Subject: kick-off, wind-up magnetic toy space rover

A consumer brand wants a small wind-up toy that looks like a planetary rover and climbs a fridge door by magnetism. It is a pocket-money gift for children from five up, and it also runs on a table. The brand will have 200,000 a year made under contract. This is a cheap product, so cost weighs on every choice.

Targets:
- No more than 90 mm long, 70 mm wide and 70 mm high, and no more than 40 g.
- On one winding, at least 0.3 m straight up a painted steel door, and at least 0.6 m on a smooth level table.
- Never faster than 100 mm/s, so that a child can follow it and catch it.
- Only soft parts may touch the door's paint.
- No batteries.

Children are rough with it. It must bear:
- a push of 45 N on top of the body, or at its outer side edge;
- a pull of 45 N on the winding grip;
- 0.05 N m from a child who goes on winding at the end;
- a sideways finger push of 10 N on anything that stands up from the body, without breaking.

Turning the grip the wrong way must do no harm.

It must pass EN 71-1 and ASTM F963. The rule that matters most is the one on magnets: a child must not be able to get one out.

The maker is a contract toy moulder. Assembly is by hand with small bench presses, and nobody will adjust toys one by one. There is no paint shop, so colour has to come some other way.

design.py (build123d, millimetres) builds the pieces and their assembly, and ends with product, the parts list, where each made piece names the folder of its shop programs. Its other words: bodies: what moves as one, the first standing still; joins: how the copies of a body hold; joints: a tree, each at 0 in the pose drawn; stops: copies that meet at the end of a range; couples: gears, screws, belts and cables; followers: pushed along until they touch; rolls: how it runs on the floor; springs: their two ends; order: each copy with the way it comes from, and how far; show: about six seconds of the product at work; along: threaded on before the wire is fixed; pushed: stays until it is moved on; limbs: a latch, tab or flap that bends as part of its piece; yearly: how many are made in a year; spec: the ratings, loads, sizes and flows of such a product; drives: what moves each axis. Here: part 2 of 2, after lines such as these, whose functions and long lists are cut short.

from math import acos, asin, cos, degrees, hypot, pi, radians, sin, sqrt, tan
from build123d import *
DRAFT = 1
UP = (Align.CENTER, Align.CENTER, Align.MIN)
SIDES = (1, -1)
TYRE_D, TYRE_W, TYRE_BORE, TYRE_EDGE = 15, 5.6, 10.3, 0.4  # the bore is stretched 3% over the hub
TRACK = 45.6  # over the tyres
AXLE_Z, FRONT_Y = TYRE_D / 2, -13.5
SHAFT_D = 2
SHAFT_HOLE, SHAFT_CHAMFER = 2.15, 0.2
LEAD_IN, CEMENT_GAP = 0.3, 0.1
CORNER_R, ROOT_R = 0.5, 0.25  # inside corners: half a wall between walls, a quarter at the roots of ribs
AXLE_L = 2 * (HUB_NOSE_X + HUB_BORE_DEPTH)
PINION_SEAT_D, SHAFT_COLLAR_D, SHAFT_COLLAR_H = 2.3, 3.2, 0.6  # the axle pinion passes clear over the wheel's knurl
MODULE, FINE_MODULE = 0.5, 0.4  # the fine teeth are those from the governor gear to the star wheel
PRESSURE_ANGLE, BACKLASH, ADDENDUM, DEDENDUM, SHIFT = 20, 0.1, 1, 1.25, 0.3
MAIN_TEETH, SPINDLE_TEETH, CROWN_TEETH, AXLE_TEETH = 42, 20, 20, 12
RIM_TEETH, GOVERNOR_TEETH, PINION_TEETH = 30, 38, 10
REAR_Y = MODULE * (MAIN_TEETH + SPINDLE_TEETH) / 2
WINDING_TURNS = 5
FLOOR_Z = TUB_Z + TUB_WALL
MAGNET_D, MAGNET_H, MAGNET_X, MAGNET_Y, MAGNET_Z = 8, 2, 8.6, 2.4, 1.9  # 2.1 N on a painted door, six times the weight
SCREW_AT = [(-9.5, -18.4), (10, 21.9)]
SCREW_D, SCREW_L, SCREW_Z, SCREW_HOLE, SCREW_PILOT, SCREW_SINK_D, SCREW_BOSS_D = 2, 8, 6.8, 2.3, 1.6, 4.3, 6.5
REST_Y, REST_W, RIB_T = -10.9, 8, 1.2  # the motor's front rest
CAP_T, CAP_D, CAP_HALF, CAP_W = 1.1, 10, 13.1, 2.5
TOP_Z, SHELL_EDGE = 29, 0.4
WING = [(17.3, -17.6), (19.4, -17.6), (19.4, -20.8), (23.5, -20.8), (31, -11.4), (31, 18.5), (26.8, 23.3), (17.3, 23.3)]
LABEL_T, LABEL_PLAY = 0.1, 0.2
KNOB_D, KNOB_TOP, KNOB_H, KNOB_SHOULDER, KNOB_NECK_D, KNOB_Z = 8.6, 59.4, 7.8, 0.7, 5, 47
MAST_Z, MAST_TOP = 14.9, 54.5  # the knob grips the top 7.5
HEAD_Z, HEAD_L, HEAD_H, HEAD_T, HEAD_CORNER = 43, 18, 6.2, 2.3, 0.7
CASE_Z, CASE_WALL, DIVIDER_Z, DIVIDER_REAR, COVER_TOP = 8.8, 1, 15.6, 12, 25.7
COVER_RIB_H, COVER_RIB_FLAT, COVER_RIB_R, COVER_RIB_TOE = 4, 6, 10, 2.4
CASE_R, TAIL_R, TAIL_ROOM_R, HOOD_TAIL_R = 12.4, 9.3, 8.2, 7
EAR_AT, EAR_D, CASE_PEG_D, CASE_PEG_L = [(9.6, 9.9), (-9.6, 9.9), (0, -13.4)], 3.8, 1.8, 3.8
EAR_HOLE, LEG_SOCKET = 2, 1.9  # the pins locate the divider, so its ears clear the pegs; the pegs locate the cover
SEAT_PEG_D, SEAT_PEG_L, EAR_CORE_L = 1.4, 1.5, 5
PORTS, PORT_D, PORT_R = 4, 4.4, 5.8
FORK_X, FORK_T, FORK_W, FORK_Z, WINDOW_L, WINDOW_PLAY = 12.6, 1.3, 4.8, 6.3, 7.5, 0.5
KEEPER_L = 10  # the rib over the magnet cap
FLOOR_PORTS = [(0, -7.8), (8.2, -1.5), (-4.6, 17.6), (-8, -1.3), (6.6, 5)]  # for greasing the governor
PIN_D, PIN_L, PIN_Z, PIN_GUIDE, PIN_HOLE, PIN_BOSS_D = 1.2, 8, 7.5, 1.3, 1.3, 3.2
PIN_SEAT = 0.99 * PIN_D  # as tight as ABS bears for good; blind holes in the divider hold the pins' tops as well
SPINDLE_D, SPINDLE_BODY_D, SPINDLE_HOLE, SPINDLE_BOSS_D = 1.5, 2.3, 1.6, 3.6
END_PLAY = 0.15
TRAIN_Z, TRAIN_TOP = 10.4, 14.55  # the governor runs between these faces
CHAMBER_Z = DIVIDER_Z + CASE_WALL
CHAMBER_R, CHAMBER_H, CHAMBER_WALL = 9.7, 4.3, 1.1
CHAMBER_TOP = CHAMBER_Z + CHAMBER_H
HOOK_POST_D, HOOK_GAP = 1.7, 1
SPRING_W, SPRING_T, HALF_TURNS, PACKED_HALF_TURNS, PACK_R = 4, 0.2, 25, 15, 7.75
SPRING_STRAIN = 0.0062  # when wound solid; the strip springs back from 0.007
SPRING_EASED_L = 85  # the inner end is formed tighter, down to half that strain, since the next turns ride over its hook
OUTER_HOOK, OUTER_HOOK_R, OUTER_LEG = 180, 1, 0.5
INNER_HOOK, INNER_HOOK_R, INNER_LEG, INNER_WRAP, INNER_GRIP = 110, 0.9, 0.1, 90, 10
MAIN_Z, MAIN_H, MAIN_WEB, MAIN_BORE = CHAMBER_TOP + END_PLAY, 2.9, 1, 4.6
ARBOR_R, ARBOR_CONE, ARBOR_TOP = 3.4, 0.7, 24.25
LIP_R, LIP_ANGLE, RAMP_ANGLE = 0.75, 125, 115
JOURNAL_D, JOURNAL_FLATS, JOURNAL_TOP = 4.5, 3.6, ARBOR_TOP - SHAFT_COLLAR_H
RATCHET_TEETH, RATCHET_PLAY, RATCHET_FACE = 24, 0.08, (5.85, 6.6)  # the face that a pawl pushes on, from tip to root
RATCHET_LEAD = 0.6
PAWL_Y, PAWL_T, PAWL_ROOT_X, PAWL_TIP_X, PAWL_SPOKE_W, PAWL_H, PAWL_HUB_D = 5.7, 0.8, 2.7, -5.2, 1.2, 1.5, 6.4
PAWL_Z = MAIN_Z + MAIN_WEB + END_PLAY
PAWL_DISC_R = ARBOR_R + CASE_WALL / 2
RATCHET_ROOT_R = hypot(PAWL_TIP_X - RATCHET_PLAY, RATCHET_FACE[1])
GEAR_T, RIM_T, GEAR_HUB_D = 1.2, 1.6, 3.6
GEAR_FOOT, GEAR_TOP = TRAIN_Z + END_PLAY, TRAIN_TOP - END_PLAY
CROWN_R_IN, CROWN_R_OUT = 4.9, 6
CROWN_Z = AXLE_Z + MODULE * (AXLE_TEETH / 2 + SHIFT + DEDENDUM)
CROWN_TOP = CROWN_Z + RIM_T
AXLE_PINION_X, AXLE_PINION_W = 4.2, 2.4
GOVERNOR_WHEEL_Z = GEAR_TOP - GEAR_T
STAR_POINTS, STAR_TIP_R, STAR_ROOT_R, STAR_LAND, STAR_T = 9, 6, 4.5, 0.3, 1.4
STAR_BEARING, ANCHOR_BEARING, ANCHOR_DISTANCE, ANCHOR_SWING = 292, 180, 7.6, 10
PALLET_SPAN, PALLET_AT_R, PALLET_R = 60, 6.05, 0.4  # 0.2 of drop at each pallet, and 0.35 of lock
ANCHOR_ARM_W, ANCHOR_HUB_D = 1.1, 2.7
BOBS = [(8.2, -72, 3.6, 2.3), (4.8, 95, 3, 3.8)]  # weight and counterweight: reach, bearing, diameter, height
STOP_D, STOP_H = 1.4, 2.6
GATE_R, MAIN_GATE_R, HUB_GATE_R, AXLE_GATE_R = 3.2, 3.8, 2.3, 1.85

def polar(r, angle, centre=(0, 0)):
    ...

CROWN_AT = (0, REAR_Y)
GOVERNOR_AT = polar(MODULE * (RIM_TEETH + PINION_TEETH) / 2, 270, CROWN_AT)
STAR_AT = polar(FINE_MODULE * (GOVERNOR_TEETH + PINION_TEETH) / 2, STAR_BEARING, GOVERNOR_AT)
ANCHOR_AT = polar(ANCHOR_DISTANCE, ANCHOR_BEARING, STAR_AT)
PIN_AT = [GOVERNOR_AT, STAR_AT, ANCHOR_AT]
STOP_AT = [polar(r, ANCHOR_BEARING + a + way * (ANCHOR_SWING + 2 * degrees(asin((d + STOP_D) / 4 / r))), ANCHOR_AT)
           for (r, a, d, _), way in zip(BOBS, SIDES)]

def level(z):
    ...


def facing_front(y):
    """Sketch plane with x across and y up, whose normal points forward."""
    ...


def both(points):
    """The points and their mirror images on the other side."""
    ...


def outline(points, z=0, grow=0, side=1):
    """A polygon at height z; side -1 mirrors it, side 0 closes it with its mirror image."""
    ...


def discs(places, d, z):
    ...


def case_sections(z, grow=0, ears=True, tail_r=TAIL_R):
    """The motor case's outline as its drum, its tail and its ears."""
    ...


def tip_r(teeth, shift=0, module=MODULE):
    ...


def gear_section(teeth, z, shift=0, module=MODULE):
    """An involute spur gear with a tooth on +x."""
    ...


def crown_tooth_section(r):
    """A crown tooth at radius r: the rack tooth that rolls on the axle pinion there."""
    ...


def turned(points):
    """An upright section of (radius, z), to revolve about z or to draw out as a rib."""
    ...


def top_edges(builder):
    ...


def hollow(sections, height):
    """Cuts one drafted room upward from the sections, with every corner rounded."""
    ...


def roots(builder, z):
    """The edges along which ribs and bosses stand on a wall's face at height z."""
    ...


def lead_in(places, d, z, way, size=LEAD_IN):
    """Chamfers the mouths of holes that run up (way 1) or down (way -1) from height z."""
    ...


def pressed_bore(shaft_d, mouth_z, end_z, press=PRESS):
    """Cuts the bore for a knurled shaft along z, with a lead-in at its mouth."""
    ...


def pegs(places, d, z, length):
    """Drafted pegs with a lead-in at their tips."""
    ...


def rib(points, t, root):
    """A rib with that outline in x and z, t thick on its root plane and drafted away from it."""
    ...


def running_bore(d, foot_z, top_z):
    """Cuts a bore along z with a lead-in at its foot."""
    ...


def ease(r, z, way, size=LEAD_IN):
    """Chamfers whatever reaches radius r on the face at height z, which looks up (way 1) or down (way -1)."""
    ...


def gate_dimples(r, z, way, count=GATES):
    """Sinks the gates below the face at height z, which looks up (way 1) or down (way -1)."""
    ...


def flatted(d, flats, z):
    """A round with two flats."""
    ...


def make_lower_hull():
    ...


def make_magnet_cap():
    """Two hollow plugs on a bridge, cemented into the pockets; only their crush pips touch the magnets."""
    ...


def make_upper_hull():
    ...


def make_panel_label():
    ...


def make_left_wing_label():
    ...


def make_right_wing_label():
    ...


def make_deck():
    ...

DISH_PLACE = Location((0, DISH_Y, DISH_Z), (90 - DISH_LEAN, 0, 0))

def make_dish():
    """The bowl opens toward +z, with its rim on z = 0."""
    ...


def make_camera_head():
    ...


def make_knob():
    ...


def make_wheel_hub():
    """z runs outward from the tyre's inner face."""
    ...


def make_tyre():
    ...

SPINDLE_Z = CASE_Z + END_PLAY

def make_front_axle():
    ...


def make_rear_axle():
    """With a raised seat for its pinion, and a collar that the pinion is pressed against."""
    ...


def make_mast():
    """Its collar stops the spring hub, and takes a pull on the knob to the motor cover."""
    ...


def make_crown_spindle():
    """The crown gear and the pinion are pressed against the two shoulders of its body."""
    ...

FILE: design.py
# ---------------------------------------------------------------- clockwork motor

def make_motor_base():
    floor = CASE_Z + CASE_WALL
    with BuildPart() as base:
        for section in case_sections(DIVIDER_Z):
            extrude(section, CASE_Z - DIVIDER_Z, taper=DRAFT)
        # Webs out to two forks that straddle the rear axle, close to the tub's walls
        with BuildSketch(level(DIVIDER_Z)):
            with Locations((0, REAR_Y)):
                Rectangle(2 * FORK_X, RIB_T)
        extrude(amount=CASE_Z - DIVIDER_Z, taper=DRAFT / 2)
        with BuildSketch(level(DIVIDER_Z)):
            with Locations(*both([(FORK_X, REAR_Y)])):
                Rectangle(FORK_T, FORK_W)
        extrude(amount=FORK_Z - DIVIDER_Z, taper=DRAFT / 2)
        with BuildSketch(Plane.YZ):
            with Locations((REAR_Y, AXLE_Z)):
                Circle(SHAFT_HOLE / 2)
                half = [(SHAFT_HOLE / 2, 0), (SHAFT_HOLE / 2, FORK_Z + 2 * LEAD_IN - AXLE_Z), (SHAFT_HOLE / 2 + LEAD_IN, FORK_Z - AXLE_Z)]
                Polygon(*[(-y, z) for y, z in half], *reversed(half), align=None)
        extrude(amount=TRACK / 2, both=True, mode=Mode.SUBTRACT)
        for section in case_sections(DIVIDER_Z, -CASE_WALL, ears=False, tail_r=TAIL_ROOM_R + CASE_WALL):
            extrude(section, floor - DIVIDER_Z, taper=DRAFT, mode=Mode.SUBTRACT)
        # Pegs that pass through the divider and locate the cover, and sockets for the hull's pegs below
        add(pegs(EAR_AT, CASE_PEG_D, DIVIDER_Z, CASE_PEG_L))
        extrude(discs(EAR_AT, SEAT_PEG_D + END_PLAY, CASE_Z), EAR_CORE_L, taper=DRAFT, mode=Mode.SUBTRACT)
        lead_in(EAR_AT, SEAT_PEG_D + END_PLAY, CASE_Z, 1, SHAFT_CHAMFER)
        # Bosses that the governor's pins are pressed into, and the crown spindle's bearing
        extrude(discs(PIN_AT, PIN_BOSS_D, floor), TRAIN_Z - floor)
        extrude(discs(PIN_AT, PIN_BOSS_D, CASE_Z), PIN_Z - CASE_WALL - CASE_Z, taper=DRAFT)
        extrude(discs([CROWN_AT], SPINDLE_BOSS_D, floor), TRAIN_Z - floor)
        extrude(discs(PIN_AT, PIN_SEAT, PIN_Z), TRAIN_Z - PIN_Z, mode=Mode.SUBTRACT)
        extrude(discs([CROWN_AT], SPINDLE_HOLE, CASE_Z), TRAIN_Z - CASE_Z, mode=Mode.SUBTRACT)
        lead_in(PIN_AT, PIN_SEAT, TRAIN_Z, -1, SHAFT_CHAMFER)
        lead_in([CROWN_AT], SPINDLE_HOLE, TRAIN_Z, -1, SHAFT_CHAMFER)
        # The anchor's two stops, ribs that stand out from the wall
        with BuildSketch(level(floor)):
            for stop in STOP_AT:
                wall = Vector(stop).normalized() * (CASE_R - CASE_WALL)
                with Locations((Vector(stop) + wall) / 2):
                    SlotCenterToCenter((wall - Vector(stop)).length, STOP_D, rotation=Vector(1, 0).get_signed_angle(wall, Vector(0, 0, 1)))
        extrude(amount=STOP_H)
        # Window for the axle pinion and its collar, ports for grease, and the rib that keeps the magnet cap down
        with Locations((AXLE_PINION_X + (AXLE_PINION_W - SHAFT_COLLAR_H) / 2, REAR_Y, CASE_Z)):
            Box(AXLE_PINION_W + SHAFT_COLLAR_H + 2 * WINDOW_PLAY, WINDOW_L, CASE_WALL, align=UP, mode=Mode.SUBTRACT)
        extrude(discs(FLOOR_PORTS, PORT_D, CASE_Z), CASE_WALL, mode=Mode.SUBTRACT)
        with BuildSketch(level(CASE_Z)):
            with Locations((0, MAGNET_Y)):
                Rectangle(KEEPER_L, RIB_T)
        extrude(amount=FLOOR_Z + CAP_T + END_PLAY - CASE_Z, taper=DRAFT)
    return base.part


SPRING_R = CHAMBER_R - 0.6 * SPRING_T
SPRING_INNER_R = ARBOR_R + 0.6 * SPRING_T
HOOK_POST_AT = (SPRING_R + OUTER_HOOK_R, 0)


def make_divider():
    with BuildPart() as divider:
        for section in case_sections(DIVIDER_Z):
            extrude(section, CASE_WALL)
        split(bisect_by=facing_front(DIVIDER_REAR))  # the crown spindle passes behind it
        # Spring chamber; its wall has a gap, and ends there in a round post that the outer hook swivels on
        extrude(discs([(0, 0)], 2 * (CHAMBER_R + CHAMBER_WALL), CHAMBER_Z), CHAMBER_H, taper=DRAFT)
        extrude(discs([(0, 0)], 2 * CHAMBER_R, CHAMBER_Z), CHAMBER_H, taper=-DRAFT / 2, mode=Mode.SUBTRACT)
        lead_in([(0, 0)], 2 * CHAMBER_R, CHAMBER_TOP, -1)
        with BuildSketch(level(CHAMBER_Z)):
            with Locations(HOOK_POST_AT):
                Rectangle(2 * HOOK_POST_D, HOOK_POST_D / 2 + HOOK_GAP, align=(Align.CENTER, Align.MIN))
        extrude(amount=CHAMBER_H, taper=-DRAFT / 2, mode=Mode.SUBTRACT)
        # The wall's foot is rounded; less so inside, where the round passes under the spring's edge
        fillet(roots(divider, CHAMBER_Z).filter_by(GeomType.CIRCLE).group_by(SortBy.RADIUS)[-1], CORNER_R)
        fillet(roots(divider, CHAMBER_Z).filter_by(GeomType.CIRCLE).group_by(SortBy.RADIUS)[0], ROOT_R)
        add(pegs([HOOK_POST_AT], HOOK_POST_D, CHAMBER_Z, CHAMBER_H))
        # The mast's bearing, guides for the tops of the pins, and holes for the base's pegs
        extrude(discs(PIN_AT, PIN_BOSS_D, DIVIDER_Z), TRAIN_TOP - DIVIDER_Z)
        extrude(discs([(0, 0)], SHAFT_HOLE + 2 * CASE_WALL, DIVIDER_Z), MAST_Z - DIVIDER_Z)
        for places, d, top in (([(0, 0)], SHAFT_HOLE, CHAMBER_Z), (PIN_AT, PIN_GUIDE, DIVIDER_Z), (EAR_AT, EAR_HOLE, CHAMBER_Z)):
            extrude(discs(places, d, TRAIN_TOP), top - TRAIN_TOP, mode=Mode.SUBTRACT)
        lead_in(PIN_AT, PIN_GUIDE, TRAIN_TOP, 1)
        lead_in(EAR_AT, EAR_HOLE, DIVIDER_Z, 1, SHAFT_CHAMFER)
        lead_in([(0, 0)], SHAFT_HOLE, CHAMBER_Z, -1)
    return divider.part


def make_motor_cover():
    """A hood over the main gear and its pinion, on three hollow legs; its rim keeps the spring's outer hook down."""
    roof = COVER_TOP - CASE_WALL
    boss_z, ring_z = ARBOR_TOP + END_PLAY, MAIN_Z + MAIN_H + END_PLAY
    with BuildPart() as cover:
        # The hood's shoulder is square outside, since the upper hull's ribs bear on it
        for section in case_sections(CHAMBER_TOP, tail_r=HOOD_TAIL_R):
            extrude(section, COVER_TOP - CHAMBER_TOP, taper=DRAFT)
        hollow(case_sections(CHAMBER_TOP, -CASE_WALL, ears=False, tail_r=HOOD_TAIL_R), roof - CHAMBER_TOP)
        # Legs that are cemented on the base's pegs
        extrude(discs(EAR_AT, EAR_D, CHAMBER_TOP), -CHAMBER_H, taper=DRAFT / 2)
        extrude(discs(EAR_AT, LEG_SOCKET, CHAMBER_Z), CHAMBER_H, taper=DRAFT / 2, mode=Mode.SUBTRACT)
        lead_in(EAR_AT, LEG_SOCKET, CHAMBER_Z, 1, SHAFT_CHAMFER)
        # Top bearings of the mast and the crown spindle, and faces that keep the pawl plate and the main gear down
        extrude(discs([(0, 0)], SHAFT_HOLE + 2 * CASE_WALL, COVER_TOP), COVER_RIB_H, taper=DRAFT)
        extrude(discs([(0, 0)], PAWL_HUB_D, boss_z), roof - boss_z)
        extrude(discs([CROWN_AT], SPINDLE_BOSS_D, ring_z), roof - ring_z)
        with BuildSketch(level(ring_z)):
            Circle(RATCHET_ROOT_R + CASE_WALL + END_PLAY)
            Circle(RATCHET_ROOT_R + END_PLAY, mode=Mode.SUBTRACT)
        extrude(amount=roof - ring_z)
        fillet(cover.edges(Select.LAST).filter_by(GeomType.CIRCLE).group_by(Axis.Z)[-1].sort_by(SortBy.RADIUS)[0], ROOT_R)
        # Crossed ribs that take a pull on the knob
        half = [(COVER_RIB_R, COVER_TOP), (COVER_RIB_R - LEAD_IN, COVER_TOP + COVER_RIB_TOE), (COVER_RIB_FLAT, COVER_TOP + COVER_RIB_H)]
        cross_rib = rib([*half, *[(-x, z) for x, z in reversed(half)]], RIB_T, level(COVER_TOP))
        with Locations(Rot(Z=0), Rot(Z=90)):
            add(cross_rib)
        fillet(roots(cover, COVER_TOP) + roots(cover, roof), ROOT_R)
        # Cores of the ears, and the two bearings' bores
        extrude(discs(EAR_AT, LEG_SOCKET, COVER_TOP), CHAMBER_TOP + CASE_WALL - COVER_TOP, taper=DRAFT / 2, mode=Mode.SUBTRACT)
        extrude(discs([(0, 0)], SHAFT_HOLE, boss_z), COVER_TOP + COVER_RIB_H - boss_z, mode=Mode.SUBTRACT)
        extrude(discs([CROWN_AT], SPINDLE_HOLE, ring_z), COVER_TOP - ring_z, mode=Mode.SUBTRACT)
        lead_in([(0, 0)], SHAFT_HOLE, boss_z, 1, SHAFT_CHAMFER)
        lead_in([CROWN_AT], SPINDLE_HOLE, ring_z, 1)
        # Ports for greasing the ratchet
        with BuildSketch(level(roof)):
            with PolarLocations(PORT_R, PORTS, 180 / PORTS):
                Circle(PORT_D / 2)
        extrude(amount=CASE_WALL, taper=-DRAFT, mode=Mode.SUBTRACT)
    return cover.part


def spring_coils():
    """The let-down spring's half turns from the wall inward, as (angle, radius, degrees that it opens when taken out, or closes if negative).

    Every coil past the eased end, the outermost too, is formed so that it reaches SPRING_STRAIN when it is wound solid on the hub.
    Let down, the inner coils stand free and the outer ones lie packed against the wall.
    """
    strain = lambda length: SPRING_STRAIN * min(1, (1 + length / SPRING_EASED_L) / 2)
    free = lambda length: 1 / (1 / sqrt(SPRING_INNER_R**2 + length * SPRING_T / pi) - 2 * strain(length) / SPRING_T)
    length, inner, coils = 0, SPRING_INNER_R, []
    for k in reversed(range(HALF_TURNS)):
        packed = k < PACKED_HALF_TURNS
        outer = SPRING_R - (SPRING_R - PACK_R) * k / (PACKED_HALF_TURNS - 1) if packed else free(length + pi * inner)
        r = (inner + outer) / 2
        coils.insert(0, (180, r, round(180 * (1 - r / free(length + pi * r / 2))) if packed else 0))
        length, inner = length + pi * r, outer
    return coils


# From the outer hook inward: (length,) is straight, and (angle, radius, preload) bends to the right. The last quarter turn grips the hub.
SPRING_PATH = [(OUTER_LEG,), (-OUTER_HOOK, OUTER_HOOK_R, 0), *spring_coils(),
               (INNER_WRAP, SPRING_INNER_R, -INNER_GRIP), (INNER_HOOK, INNER_HOOK_R, 0), (INNER_LEG,)]
SPRING_HEADING = 270 - OUTER_HOOK
SPRING_START = polar(-OUTER_LEG, SPRING_HEADING, polar(OUTER_HOOK_R, 180 - OUTER_HOOK, HOOK_POST_AT))


def spring_stations():
    """(point, heading) at the start, the middle and the end of each stretch of the spring's centre line."""
    at, heading, out = SPRING_START, SPRING_HEADING, []
    for step in SPRING_PATH:
        if len(step) == 1:
            row = [(polar(step[0] * f, heading, at), heading) for f in (0, 0.5, 1)]
        else:
            angle, r = step[0], step[1] if step[0] > 0 else -step[1]
            centre = polar(r, heading - 90, at)
            row = [(polar(r, heading + 90 - angle * f, centre), heading - angle * f) for f in (0, 0.5, 1)]
        out.append(row)
        at, heading = row[-1]
    return out


def make_mainspring():
    rows = spring_stations()
    edge = lambda station, side: polar(side * SPRING_T / 2, station[1] + 90, station[0])
    with BuildPart() as spring:
        with BuildSketch():
            with BuildLine():
                for row, step in zip(rows, SPRING_PATH):
                    for side in SIDES:
                        points = [edge(station, side) for station in row]
                        ThreePointArc(*points) if len(step) > 1 else Line(points[0], points[2])
                for end in (rows[0][0], rows[-1][-1]):
                    Line(edge(end, 1), edge(end, -1))
            make_face()
        extrude(amount=SPRING_W, dir=(0, 0, 1))
    return spring.part


def make_spring_hub():
    """Winding, its lip takes the spring's inner hook along. Turned the wrong way, its ramp lifts the hook, which drops back at the next turn."""
    foot_z = CHAMBER_Z + END_PLAY
    bearing = -180 * HALF_TURNS - INNER_WRAP
    lip_at = polar(SPRING_INNER_R - INNER_HOOK_R, bearing)
    lip = [polar(ARBOR_R, bearing), *(polar(LIP_R, bearing - f * LIP_ANGLE, lip_at) for f in (0.5, 1))]
    ramp = [lip[-1], polar((hypot(*lip[-1]) + ARBOR_R) / 2, bearing - 0.6 * RAMP_ANGLE), polar(ARBOR_R, bearing - RAMP_ANGLE)]
    with BuildPart() as hub:
        with BuildSketch(level(foot_z)):
            with BuildLine():
                ThreePointArc(*lip)
                ThreePointArc(*ramp)
                ThreePointArc(ramp[-1], polar(ARBOR_R, bearing + 90), lip[0])
            make_face()
        extrude(amount=MAIN_Z - foot_z, dir=(0, 0, 1))
        ease(ARBOR_R, MAIN_Z, 1, ARBOR_CONE)
        # Journal for the main gear, and two flats that drive the pawl plate
        extrude(discs([(0, 0)], JOURNAL_D, MAIN_Z), PAWL_Z - MAIN_Z)
        extrude(flatted(JOURNAL_D, JOURNAL_FLATS, PAWL_Z), JOURNAL_TOP - PAWL_Z)
        chamfer(top_edges(hub), SHAFT_CHAMFER)
        pressed_bore(SHAFT_D, JOURNAL_TOP, foot_z)
        gate_dimples(HUB_GATE_R, foot_z, -1, 1)
    return hub.part

def make_pawl_plate():
    """Two springy pawls on spokes, on a hub that drops over the spring hub's flats."""
    with BuildPart() as plate:
        with BuildSketch(level(PAWL_Z)):
            Circle(PAWL_DISC_R)
            with PolarLocations(0, 2):
                outer, spoke = PAWL_Y + PAWL_T, PAWL_ROOT_X + PAWL_SPOKE_W
                Polygon((0, -PAWL_SPOKE_W), (spoke, 0), (spoke, outer), (PAWL_TIP_X, outer), (PAWL_TIP_X, PAWL_Y),
                        (PAWL_ROOT_X, PAWL_Y), (PAWL_ROOT_X - PAWL_SPOKE_W, PAWL_ROOT_X), align=None)
        extrude(amount=PAWL_H)
        extrude(discs([(0, 0)], PAWL_HUB_D, PAWL_Z), ARBOR_TOP - PAWL_Z)
        extrude(flatted(MAIN_BORE, JOURNAL_FLATS + MAIN_BORE - JOURNAL_D, PAWL_Z), ARBOR_TOP - PAWL_Z, mode=Mode.SUBTRACT)
    return plate.part


def make_main_gear():
    top = MAIN_Z + MAIN_H
    with BuildPart() as gear:
        extrude(gear_section(MAIN_TEETH, MAIN_Z), MAIN_H, dir=(0, 0, 1))
        ease(tip_r(MAIN_TEETH), MAIN_Z, -1)
        # Recess with the ratchet's saw teeth, flared so that the pawls are bent in as they enter
        face = [Vector(PAWL_TIP_X - RATCHET_PLAY, y) for y in reversed(RATCHET_FACE)]
        saw = [tuple(corner.rotate(Axis.Z, 360 * k / RATCHET_TEETH))[:2] for k in range(RATCHET_TEETH) for corner in face]
        extrude(outline(saw, MAIN_Z + MAIN_WEB), MAIN_H - MAIN_WEB, mode=Mode.SUBTRACT)
        lead_in([(0, 0)], 2 * (RATCHET_ROOT_R + END_PLAY - RATCHET_LEAD), top, -1, RATCHET_LEAD)
        running_bore(MAIN_BORE, MAIN_Z, top)
        gate_dimples(MAIN_GATE_R, MAIN_Z, -1)
    return gear.part


def make_spindle_pinion():
    top = MAIN_Z + MAIN_H
    with BuildPart() as pinion:
        extrude(gear_section(SPINDLE_TEETH, MAIN_Z), MAIN_H, dir=(0, 0, 1))
        ease(tip_r(SPINDLE_TEETH), top, 1)
        pressed_bore(SPINDLE_D, MAIN_Z, top)
        gate_dimples(GATE_R, MAIN_Z, -1)
    return pinion.part


def make_crown_gear():
    foot_z = TRAIN_Z + END_PLAY / 2
    with BuildPart() as tooth:
        loft([crown_tooth_section(r) for r in (CROWN_R_IN, (CROWN_R_IN + CROWN_R_OUT) / 2, CROWN_R_OUT)], ruled=True)
    with BuildPart() as gear:
        extrude(gear_section(RIM_TEETH, CROWN_Z, -SHIFT), RIM_T, dir=(0, 0, 1))
        with PolarLocations(0, CROWN_TEETH):
            add(tooth.part)
        extrude(discs([(0, 0)], GEAR_HUB_D, foot_z), CROWN_Z - foot_z)
        pressed_bore(SPINDLE_D, CROWN_TOP, foot_z)
        gate_dimples(GATE_R, CROWN_TOP, 1)
    return gear.part


def make_axle_pinion():
    with BuildPart() as pinion:
        extrude(gear_section(AXLE_TEETH, 0, SHIFT), AXLE_PINION_W, dir=(0, 0, 1))
        pressed_bore(PINION_SEAT_D, 0, AXLE_PINION_W)
        gate_dimples(AXLE_GATE_R, AXLE_PINION_W, 1, 1)
    return pinion.part


def make_governor_gear():
    with BuildPart() as gear:
        extrude(gear_section(PINION_TEETH, GEAR_FOOT, SHIFT), GOVERNOR_WHEEL_Z - GEAR_FOOT, dir=(0, 0, 1))
        ease(tip_r(PINION_TEETH, SHIFT), GEAR_FOOT, -1)
        extrude(gear_section(GOVERNOR_TEETH, GOVERNOR_WHEEL_Z, -SHIFT, FINE_MODULE), GEAR_T, dir=(0, 0, 1))
        running_bore(PIN_HOLE, GEAR_FOOT, GEAR_TOP)
        gate_dimples(GATE_R, GEAR_TOP, 1)
    return gear.part


def make_star_wheel():
    pitch, land = 360 / STAR_POINTS, degrees(STAR_LAND / 2 / STAR_TIP_R)
    point = ((STAR_TIP_R, -land), (STAR_TIP_R, land), (STAR_ROOT_R, pitch / 2))
    points = [polar(r, k * pitch + a) for k in range(STAR_POINTS) for r, a in point]
    with BuildPart() as wheel:
        extrude(outline(points, GEAR_FOOT), STAR_T)
        extrude(gear_section(PINION_TEETH, GEAR_FOOT + STAR_T, SHIFT, FINE_MODULE), GEAR_TOP - GEAR_FOOT - STAR_T, dir=(0, 0, 1))
        ease(tip_r(PINION_TEETH, SHIFT, FINE_MODULE), GEAR_TOP, 1, SHAFT_CHAMFER)
        running_bore(PIN_HOLE, GEAR_FOOT, GEAR_TOP)
        gate_dimples(GATE_R, GEAR_FOOT, -1)
    return wheel.part


def make_anchor():
    """Pivot on the origin, star wheel toward -x. The inertia of its two weights sets the speed."""
    star = (-ANCHOR_DISTANCE, 0)
    with BuildPart() as anchor:
        with BuildSketch(level(GEAR_FOOT)):
            # Yoke round the star wheel, with a round-nosed pallet at each end
            with Locations(star):
                Circle(ANCHOR_DISTANCE + ANCHOR_ARM_W / 2)
                Circle(ANCHOR_DISTANCE - ANCHOR_ARM_W / 2, mode=Mode.SUBTRACT)
            Polygon(star, *[polar(2 * ANCHOR_DISTANCE, side * PALLET_SPAN / 2, star) for side in SIDES[::-1]], align=None, mode=Mode.INTERSECT)
            for side in SIDES:
                with Locations(polar((PALLET_AT_R + ANCHOR_DISTANCE) / 2, side * PALLET_SPAN / 2, star)):
                    SlotCenterToCenter(ANCHOR_DISTANCE - PALLET_AT_R, 2 * PALLET_R, rotation=side * PALLET_SPAN / 2)
                with Locations(polar(ANCHOR_DISTANCE, side * PALLET_SPAN / 2, star)):
                    Circle(ANCHOR_ARM_W / 2)
            for reach, bearing, _, _ in BOBS:
                with Locations(polar(reach / 2, bearing)):
                    Rectangle(reach, ANCHOR_ARM_W, rotation=bearing)
        extrude(amount=STAR_T, dir=(0, 0, 1))
        for reach, bearing, d, height in BOBS:
            extrude(discs([polar(reach, bearing)], d, GEAR_FOOT), height, taper=DRAFT)
        extrude(discs([(0, 0)], ANCHOR_HUB_D, GEAR_FOOT), GEAR_TOP - GEAR_FOOT, taper=DRAFT)
        running_bore(PIN_HOLE, GEAR_FOOT, GEAR_TOP)
    return anchor.part


# ---------------------------------------------------------------- bought parts

def make_magnet():
    """MAGNET 8x2"""
    with BuildPart() as magnet:
        Cylinder(MAGNET_D / 2, MAGNET_H, align=UP)
        chamfer(magnet.edges().filter_by(GeomType.CIRCLE), 0.15)
    return magnet.part


def make_pin():
    """ISO 2338 1.2x8"""
    with BuildPart() as pin:
        Cylinder(PIN_D / 2, PIN_L, align=UP)
        chamfer(pin.edges().filter_by(GeomType.CIRCLE), 0.1)
    return pin.part


def make_screw():
    """Thread-forming pan head screw 2x8"""
    r = SCREW_D / 2
    with BuildPart() as screw:
        revolve(turned([(0, -SCREW_L), (0.2, -SCREW_L), (r, 1.6 - SCREW_L), (r, 0), (1.9, 0), (1.9, 0.96), (1.3, 1.66), (0, 1.66)]), Axis.Z)
        with Locations((0, 0, 1.66)):
            Box(2, 0.4, 1.6, mode=Mode.SUBTRACT)
            Box(0.4, 2, 1.6, mode=Mode.SUBTRACT)
    return screw.part


# ---------------------------------------------------------------- assembly

def meshed(angle, teeth, bearing, other_teeth):
    """How a gear stands that meshes with one turned to angle, and lies at that bearing from it."""
    return bearing + 180 + 180 / other_teeth - (angle - bearing) * teeth / other_teeth


STAR_ANGLE = ANCHOR_BEARING
GOVERNOR_ANGLE = meshed(STAR_ANGLE, PINION_TEETH, STAR_BEARING - 180, GOVERNOR_TEETH)
CROWN_ANGLE = meshed(GOVERNOR_ANGLE, PINION_TEETH, 90, RIM_TEETH)
AXLE_PINION_ANGLE = (180 - CROWN_ANGLE * CROWN_TEETH) / AXLE_TEETH
SPINDLE_PINION_ANGLE = meshed(0, MAIN_TEETH, 90, SPINDLE_TEETH)
ACROSS = Rot(Y=90)
WHEELS = [Pos(side * (TRACK / 2 - TYRE_W), y, AXLE_Z) * Rot(Y=90 * side) for y in (FRONT_Y, REAR_Y) for side in SIDES]

if __name__ == "__main__":
    wheel_hub, tyre, magnet, pin, screw = make_wheel_hub(), make_tyre(), make_magnet(), make_pin(), make_screw()
    assembly = Compound(children=[
        Location() * make_lower_hull(),  # Lower hull-1
        Location() * make_upper_hull(),  # Upper hull-1
        Location() * make_deck(),  # Deck-1
        DISH_PLACE * make_dish(),  # Dish-1
        Location((0, 0, TOP_Z - LABEL_T)) * make_left_wing_label(),  # Left wing label-1
        Location((0, 0, TOP_Z - LABEL_T)) * make_right_wing_label(),  # Right wing label-1
        Location((0, 0, TOP_Z - LABEL_T)) * make_panel_label(),  # Panel label-1
        *[Location((side * MAGNET_X, MAGNET_Y, MAGNET_Z)) * magnet for side in SIDES],  # Magnet
        Location((0, MAGNET_Y, FLOOR_Z)) * make_magnet_cap(),  # Magnet cap-1
        *[Location((x, y, SCREW_Z), (180, 0, 0)) * screw for x, y in SCREW_AT],  # Screw
        Location() * make_motor_base(),  # Motor base-1
        Location() * make_divider(),  # Divider-1
        Location() * make_motor_cover(),  # Motor cover-1
        *[Location((x, y, PIN_Z)) * pin for x, y in PIN_AT],  # Pin
        Location((0, 0, CHAMBER_Z + END_PLAY)) * make_mainspring(),  # Mainspring-1
        Location((0, 0, MAST_Z)) * make_mast(),  # Mast-1
        Location() * make_spring_hub(),  # Spring hub-1
        Location() * make_pawl_plate(),  # Pawl plate-1
        Location((0, 0, KNOB_Z)) * make_knob(),  # Knob-1
        Location((0, 0, HEAD_Z)) * make_camera_head(),  # Camera head-1
        Location() * make_main_gear(),  # Main gear-1
        Location((*CROWN_AT, SPINDLE_Z)) * make_crown_spindle(),  # Crown spindle-1
        Location((*CROWN_AT, 0), SPINDLE_PINION_ANGLE) * make_spindle_pinion(),  # Spindle pinion-1
        Location((*CROWN_AT, 0), CROWN_ANGLE) * make_crown_gear(),  # Crown gear-1
        Location((*GOVERNOR_AT, 0), GOVERNOR_ANGLE) * make_governor_gear(),  # Governor gear-1
        Location((*STAR_AT, 0), STAR_ANGLE) * make_star_wheel(),  # Star wheel-1
        Location((*ANCHOR_AT, 0), ANCHOR_BEARING) * make_anchor(),  # Anchor-1
        Location((AXLE_PINION_X, REAR_Y, AXLE_Z), (AXLE_PINION_ANGLE, 0, 0)) * ACROSS * make_axle_pinion(),  # Axle pinion-1
        Location((-AXLE_L / 2, REAR_Y, AXLE_Z)) * ACROSS * make_rear_axle(),  # Rear axle-1
        Location((-AXLE_L / 2, FRONT_Y, AXLE_Z)) * ACROSS * make_front_axle(),  # Front axle-1
        *[place * wheel_hub for place in WHEELS],  # Wheel hub
        *[place * tyre for place in WHEELS],  # Tyre
    ])


def made(name, material, finish, **more):
    return {name: {"folder": name.lower().replace(" ", "_"), "material": material, "finish": finish, **more}}


WHITE, NATURAL, STEEL, AXLE_STEEL = "#e9e9f0 plastic", "#eeeee6 plastic", "cold-heading steel C10C", "steel C45"
X, Z, RIGHT, DOWN = [1, 0, 0], [0, 0, 1], [-1, 0, 0], [0, 0, -1]
LABELS, PAWLS = ["Left wing label-1", "Right wing label-1", "Panel label-1"], ["rear pawl", "front pawl"]
SPRING_Z, SPRING_END = CHAMBER_Z + SPRING_W / 2, spring_stations()[-1][-1][0]


def put(*copies, way=Z):
    return {"put": list(copies), "from": way, "travel": 65}


def hinge(name, at, axis, on="hull", **more):
    return {"name": name, "type": "hinge", "on": on, "moves": name, "at": list(at), "axis": axis, **more}


def mesh(joint, gear, teeth, other_joint, other_gear, other_teeth):
    return {"follows": joint, "drive": other_joint, "ratio": -other_teeth / teeth, "between": [gear, other_gear]}


def pawl(name, side):
    """A pawl bends about its root, where it leaves the spoke."""
    root, tip, y = side * PAWL_ROOT_X, -side * RATCHET_ROOT_R, side * (PAWL_Y + PAWL_T / 2)
    return {"name": name, "of": "Pawl plate-1", "at": [root, y, PAWL_Z], "axis": Z, "range": [0, 5],
            "box": [[min(root, tip), y - PAWL_T, PAWL_Z - END_PLAY], [max(root, tip), y + PAWL_T, ARBOR_TOP]]}


product = {
    "name": "Wind-up magnetic space rover",
    "yearly": 200000,
    "pieces": {
        **made("Lower hull", "ABS", WHITE), **made("Upper hull", "ABS", WHITE), **made("Deck", "ABS", WHITE),
        **made("Dish", "ABS", WHITE), **made("Camera head", "acetal (POM)", WHITE), **made("Magnet cap", "ABS", WHITE),
        **made("Wheel hub", "ABS", WHITE), **made("Tyre", "TPE", "black rubber"), **made("Knob", "acetal (POM)", NATURAL),
        **made("Left wing label", "PET", "#0f8fd0 plastic"), **made("Right wing label", "PET", "#0f8fd0 plastic"),
        **made("Panel label", "PET", "#33354a plastic"),
        **made("Motor base", "ABS", NATURAL), **made("Divider", "ABS", NATURAL), **made("Motor cover", "ABS", NATURAL),
        **made("Mainspring", "stainless spring steel 301", "stainless steel", flexible=True),
        **made("Spring hub", "acetal (POM)", NATURAL), **made("Pawl plate", "acetal (POM)", NATURAL),
        **made("Main gear", "acetal (POM)", NATURAL),
        **made("Crown gear", "acetal (POM)", NATURAL), **made("Star wheel", "acetal (POM)", NATURAL),
        **made("Spindle pinion", "PA6", NATURAL), **made("Axle pinion", "PA6", NATURAL),
        **made("Governor gear", "PA6", NATURAL), **made("Anchor", "zinc", "zinc"),
        **made("Mast", "bolt steel 23MnB4", "nickel"), **made("Crown spindle", STEEL, "nickel"),
        **made("Front axle", AXLE_STEEL, "nickel"), **made("Rear axle", AXLE_STEEL, "nickel"),
        "Magnet": {"bought": "MAGNET 8x2"}, "Pin": {"bought": "ISO2338 1.2x8"}, "Screw": {"bought": "TAPPING 2x8"},
    },
    "bodies": {
        "hull": ["Lower hull-1"],
        "main gear": ["Main gear-1"],
        "mast": ["Mast-1", "Spring hub-1", "Pawl plate-1", "Knob-1", "Camera head-1"],
        "crown": ["Crown spindle-1", "Crown gear-1", "Spindle pinion-1"],
        "rear axle": ["Rear axle-1", "Axle pinion-1", "Wheel hub-3", "Wheel hub-4", "Tyre-3", "Tyre-4"],
        "front axle": ["Front axle-1", "Wheel hub-1", "Wheel hub-2", "Tyre-1", "Tyre-2"],
        "governor": ["Governor gear-1"],
        "star wheel": ["Star wheel-1"],
        "anchor": ["Anchor-1"],
    },
    "joins": [
        ["Deck-1", "Upper hull-1", "glue"], ["Dish-1", "Deck-1", "glue"],
        ["Magnet cap-1", "Lower hull-1", "glue"],  # solvent cement round both plugs; the motor's rib then keeps the cap down as well
        *[[label, "Upper hull-1", "glue"] for label in LABELS],  # self-adhesive film
        ["Divider-1", "Motor base-1", "glue"], ["Motor cover-1", "Motor base-1", "glue"],  # solvent cement on the base's three pegs
        *[[f"Pin-{k}", "Motor base-1", "press"] for k in (1, 2, 3)],
        ["Spring hub-1", "Mast-1", "press"], ["Knob-1", "Mast-1", "press"],
        ["Camera head-1", "Mast-1", "snap"],  # the jaws also stay sprung, and hold its height and angle by friction
        ["Crown gear-1", "Crown spindle-1", "press"], ["Spindle pinion-1", "Crown spindle-1", "press"],
        ["Axle pinion-1", "Rear axle-1", "press"],
        *[[f"Wheel hub-{k}", "Front axle-1" if k < 3 else "Rear axle-1", "press"] for k in (1, 2, 3, 4)],
        *[[f"Tyre-{k}", f"Wheel hub-{k}", "snap"] for k in (1, 2, 3, 4)],  # stretched over the bead, and driven by friction
    ],
    "joints": [
        hinge("main gear", (0, 0, MAIN_Z), Z),
        # Winding: the mast turns clockwise in the main gear, and its pawls click over the ratchet.
        # The range is one winding: the spring is then solid on its hub and stops the knob
        hinge("mast", (0, 0, MAIN_Z), Z, on="main gear", range=[-360 * WINDING_TURNS, 0], holds_by=["Pawl plate-1", "Main gear-1"]),
        hinge("crown", (*CROWN_AT, CROWN_Z), Z),
        hinge("rear axle", (0, REAR_Y, AXLE_Z), X),
        hinge("front axle", (0, FRONT_Y, AXLE_Z), X),
        hinge("governor", (*GOVERNOR_AT, TRAIN_Z), Z),
        hinge("star wheel", (*STAR_AT, TRAIN_Z), Z),
        hinge("anchor", (*ANCHOR_AT, TRAIN_Z), Z, range=[-ANCHOR_SWING, ANCHOR_SWING]),
    ],
    "stops": [{"joint": "anchor", "at": side * ANCHOR_SWING, "between": ["Anchor-1", "Motor base-1"]} for side in SIDES],
    # The train is listed from the star wheel up, but the power runs from the main gear down to it
    "couples": [
        mesh("governor", "Governor gear-1", GOVERNOR_TEETH, "star wheel", "Star wheel-1", PINION_TEETH),
        mesh("crown", "Crown gear-1", RIM_TEETH, "governor", "Governor gear-1", PINION_TEETH),
        mesh("main gear", "Main gear-1", MAIN_TEETH, "crown", "Spindle pinion-1", SPINDLE_TEETH),
        mesh("rear axle", "Axle pinion-1", AXLE_TEETH, "crown", "Crown gear-1", CROWN_TEETH),
    ],
    "limbs": [pawl(name, side) for name, side in zip(PAWLS, SIDES)],
    "followers": [
        {"joint": "anchor", "between": ["Anchor-1", "Star wheel-1"], "pushed": True},
        *[{"joint": name, "between": [name, "Main gear-1"], "toward": -1} for name in PAWLS],
    ],
    "springs": [{"copy": "Mainspring-1", "from": ["hull", [*SPRING_START, SPRING_Z]], "to": ["mast", [*SPRING_END, SPRING_Z]]}],
    # No electrics: the only supply is the mainspring in the divider's chamber, 31 mN m when wound, less 6 for each turn run.
    "drives": [{"joint": "main gear", "by": ["Divider-1", "Main gear-1"], "rated": 0.022, "peak": 0.031, "speed": 170}],
    "rolls": {"along": [0, -1, 0], "wheels": [["front axle", "Tyre-1"], ["rear axle", "Tyre-3"]], "driven_by": "rear axle"},
    "order": [
        {"group": "crown", "steps": [put("Crown spindle-1"), put("Crown gear-1", way=DOWN)]},
        {"group": "arbor", "steps": [put("Spring hub-1"), put("Mast-1")]},
        {"group": "drive axle", "steps": [put("Rear axle-1"), put("Axle pinion-1", way=X)]},
        {"group": "motor", "steps": [
            put("Motor base-1"), put("Pin-1", "Pin-2", "Pin-3"),
            put("@crown"), put("Star wheel-1"), put("Anchor-1"), put("Governor gear-1"), put("Divider-1"), put("@arbor"),
            put("Mainspring-1"),  # pushed out of the winder's sleeve into the open chamber, with both hooks in sight
            put("Spindle pinion-1"),  # down to its shoulder, against an anvil pin under the spindle's foot
            put("Main gear-1"), put("Pawl plate-1"), put("Motor cover-1"),
            put("Knob-1")]},  # a collet holds the bare mast against the press
        *[{"group": f"wheel {k}", "steps": [put(f"Wheel hub-{k}"), put(f"Tyre-{k}", way=X if k % 2 else RIGHT)]} for k in (1, 2, 3, 4)],
        {"group": "top", "steps": [put("Upper hull-1"), put("Deck-1"), put("Dish-1"), put(*LABELS)]},
        put("Lower hull-1"), put("Magnet-1", "Magnet-2"), put("Magnet cap-1"), put("@drive axle"), put("@motor"), put("Front axle-1", way=X),
        *[put(f"@wheel {k}", way=X if k % 2 else RIGHT) for k in (1, 2, 3, 4)],
        put("@top"), put("Screw-1", "Screw-2", way=DOWN), put("Camera head-1", way=[0, 1, 0]),
    ],
    "show": [{"move": {"mast": -1440}, "seconds": 2.5}, {"move": {"star wheel": -11520}, "seconds": 3.5, "steady": True}],
    "spec": {
        "size": [62, 80, 59.4], "grams": 30,
        "loads": [{"on": "Deck-1", "newtons": 45, "way": DOWN}, {"on": "Knob-1", "newtons": 45, "way": Z},
                  {"on": "Upper hull-1", "newtons": 45, "way": DOWN, "at": [WING[4][0] - 1, (WING[4][1] + WING[5][1]) / 2, TOP_Z]},
                  {"joint": "mast", "newton_metres": 0.05}],
    },
}
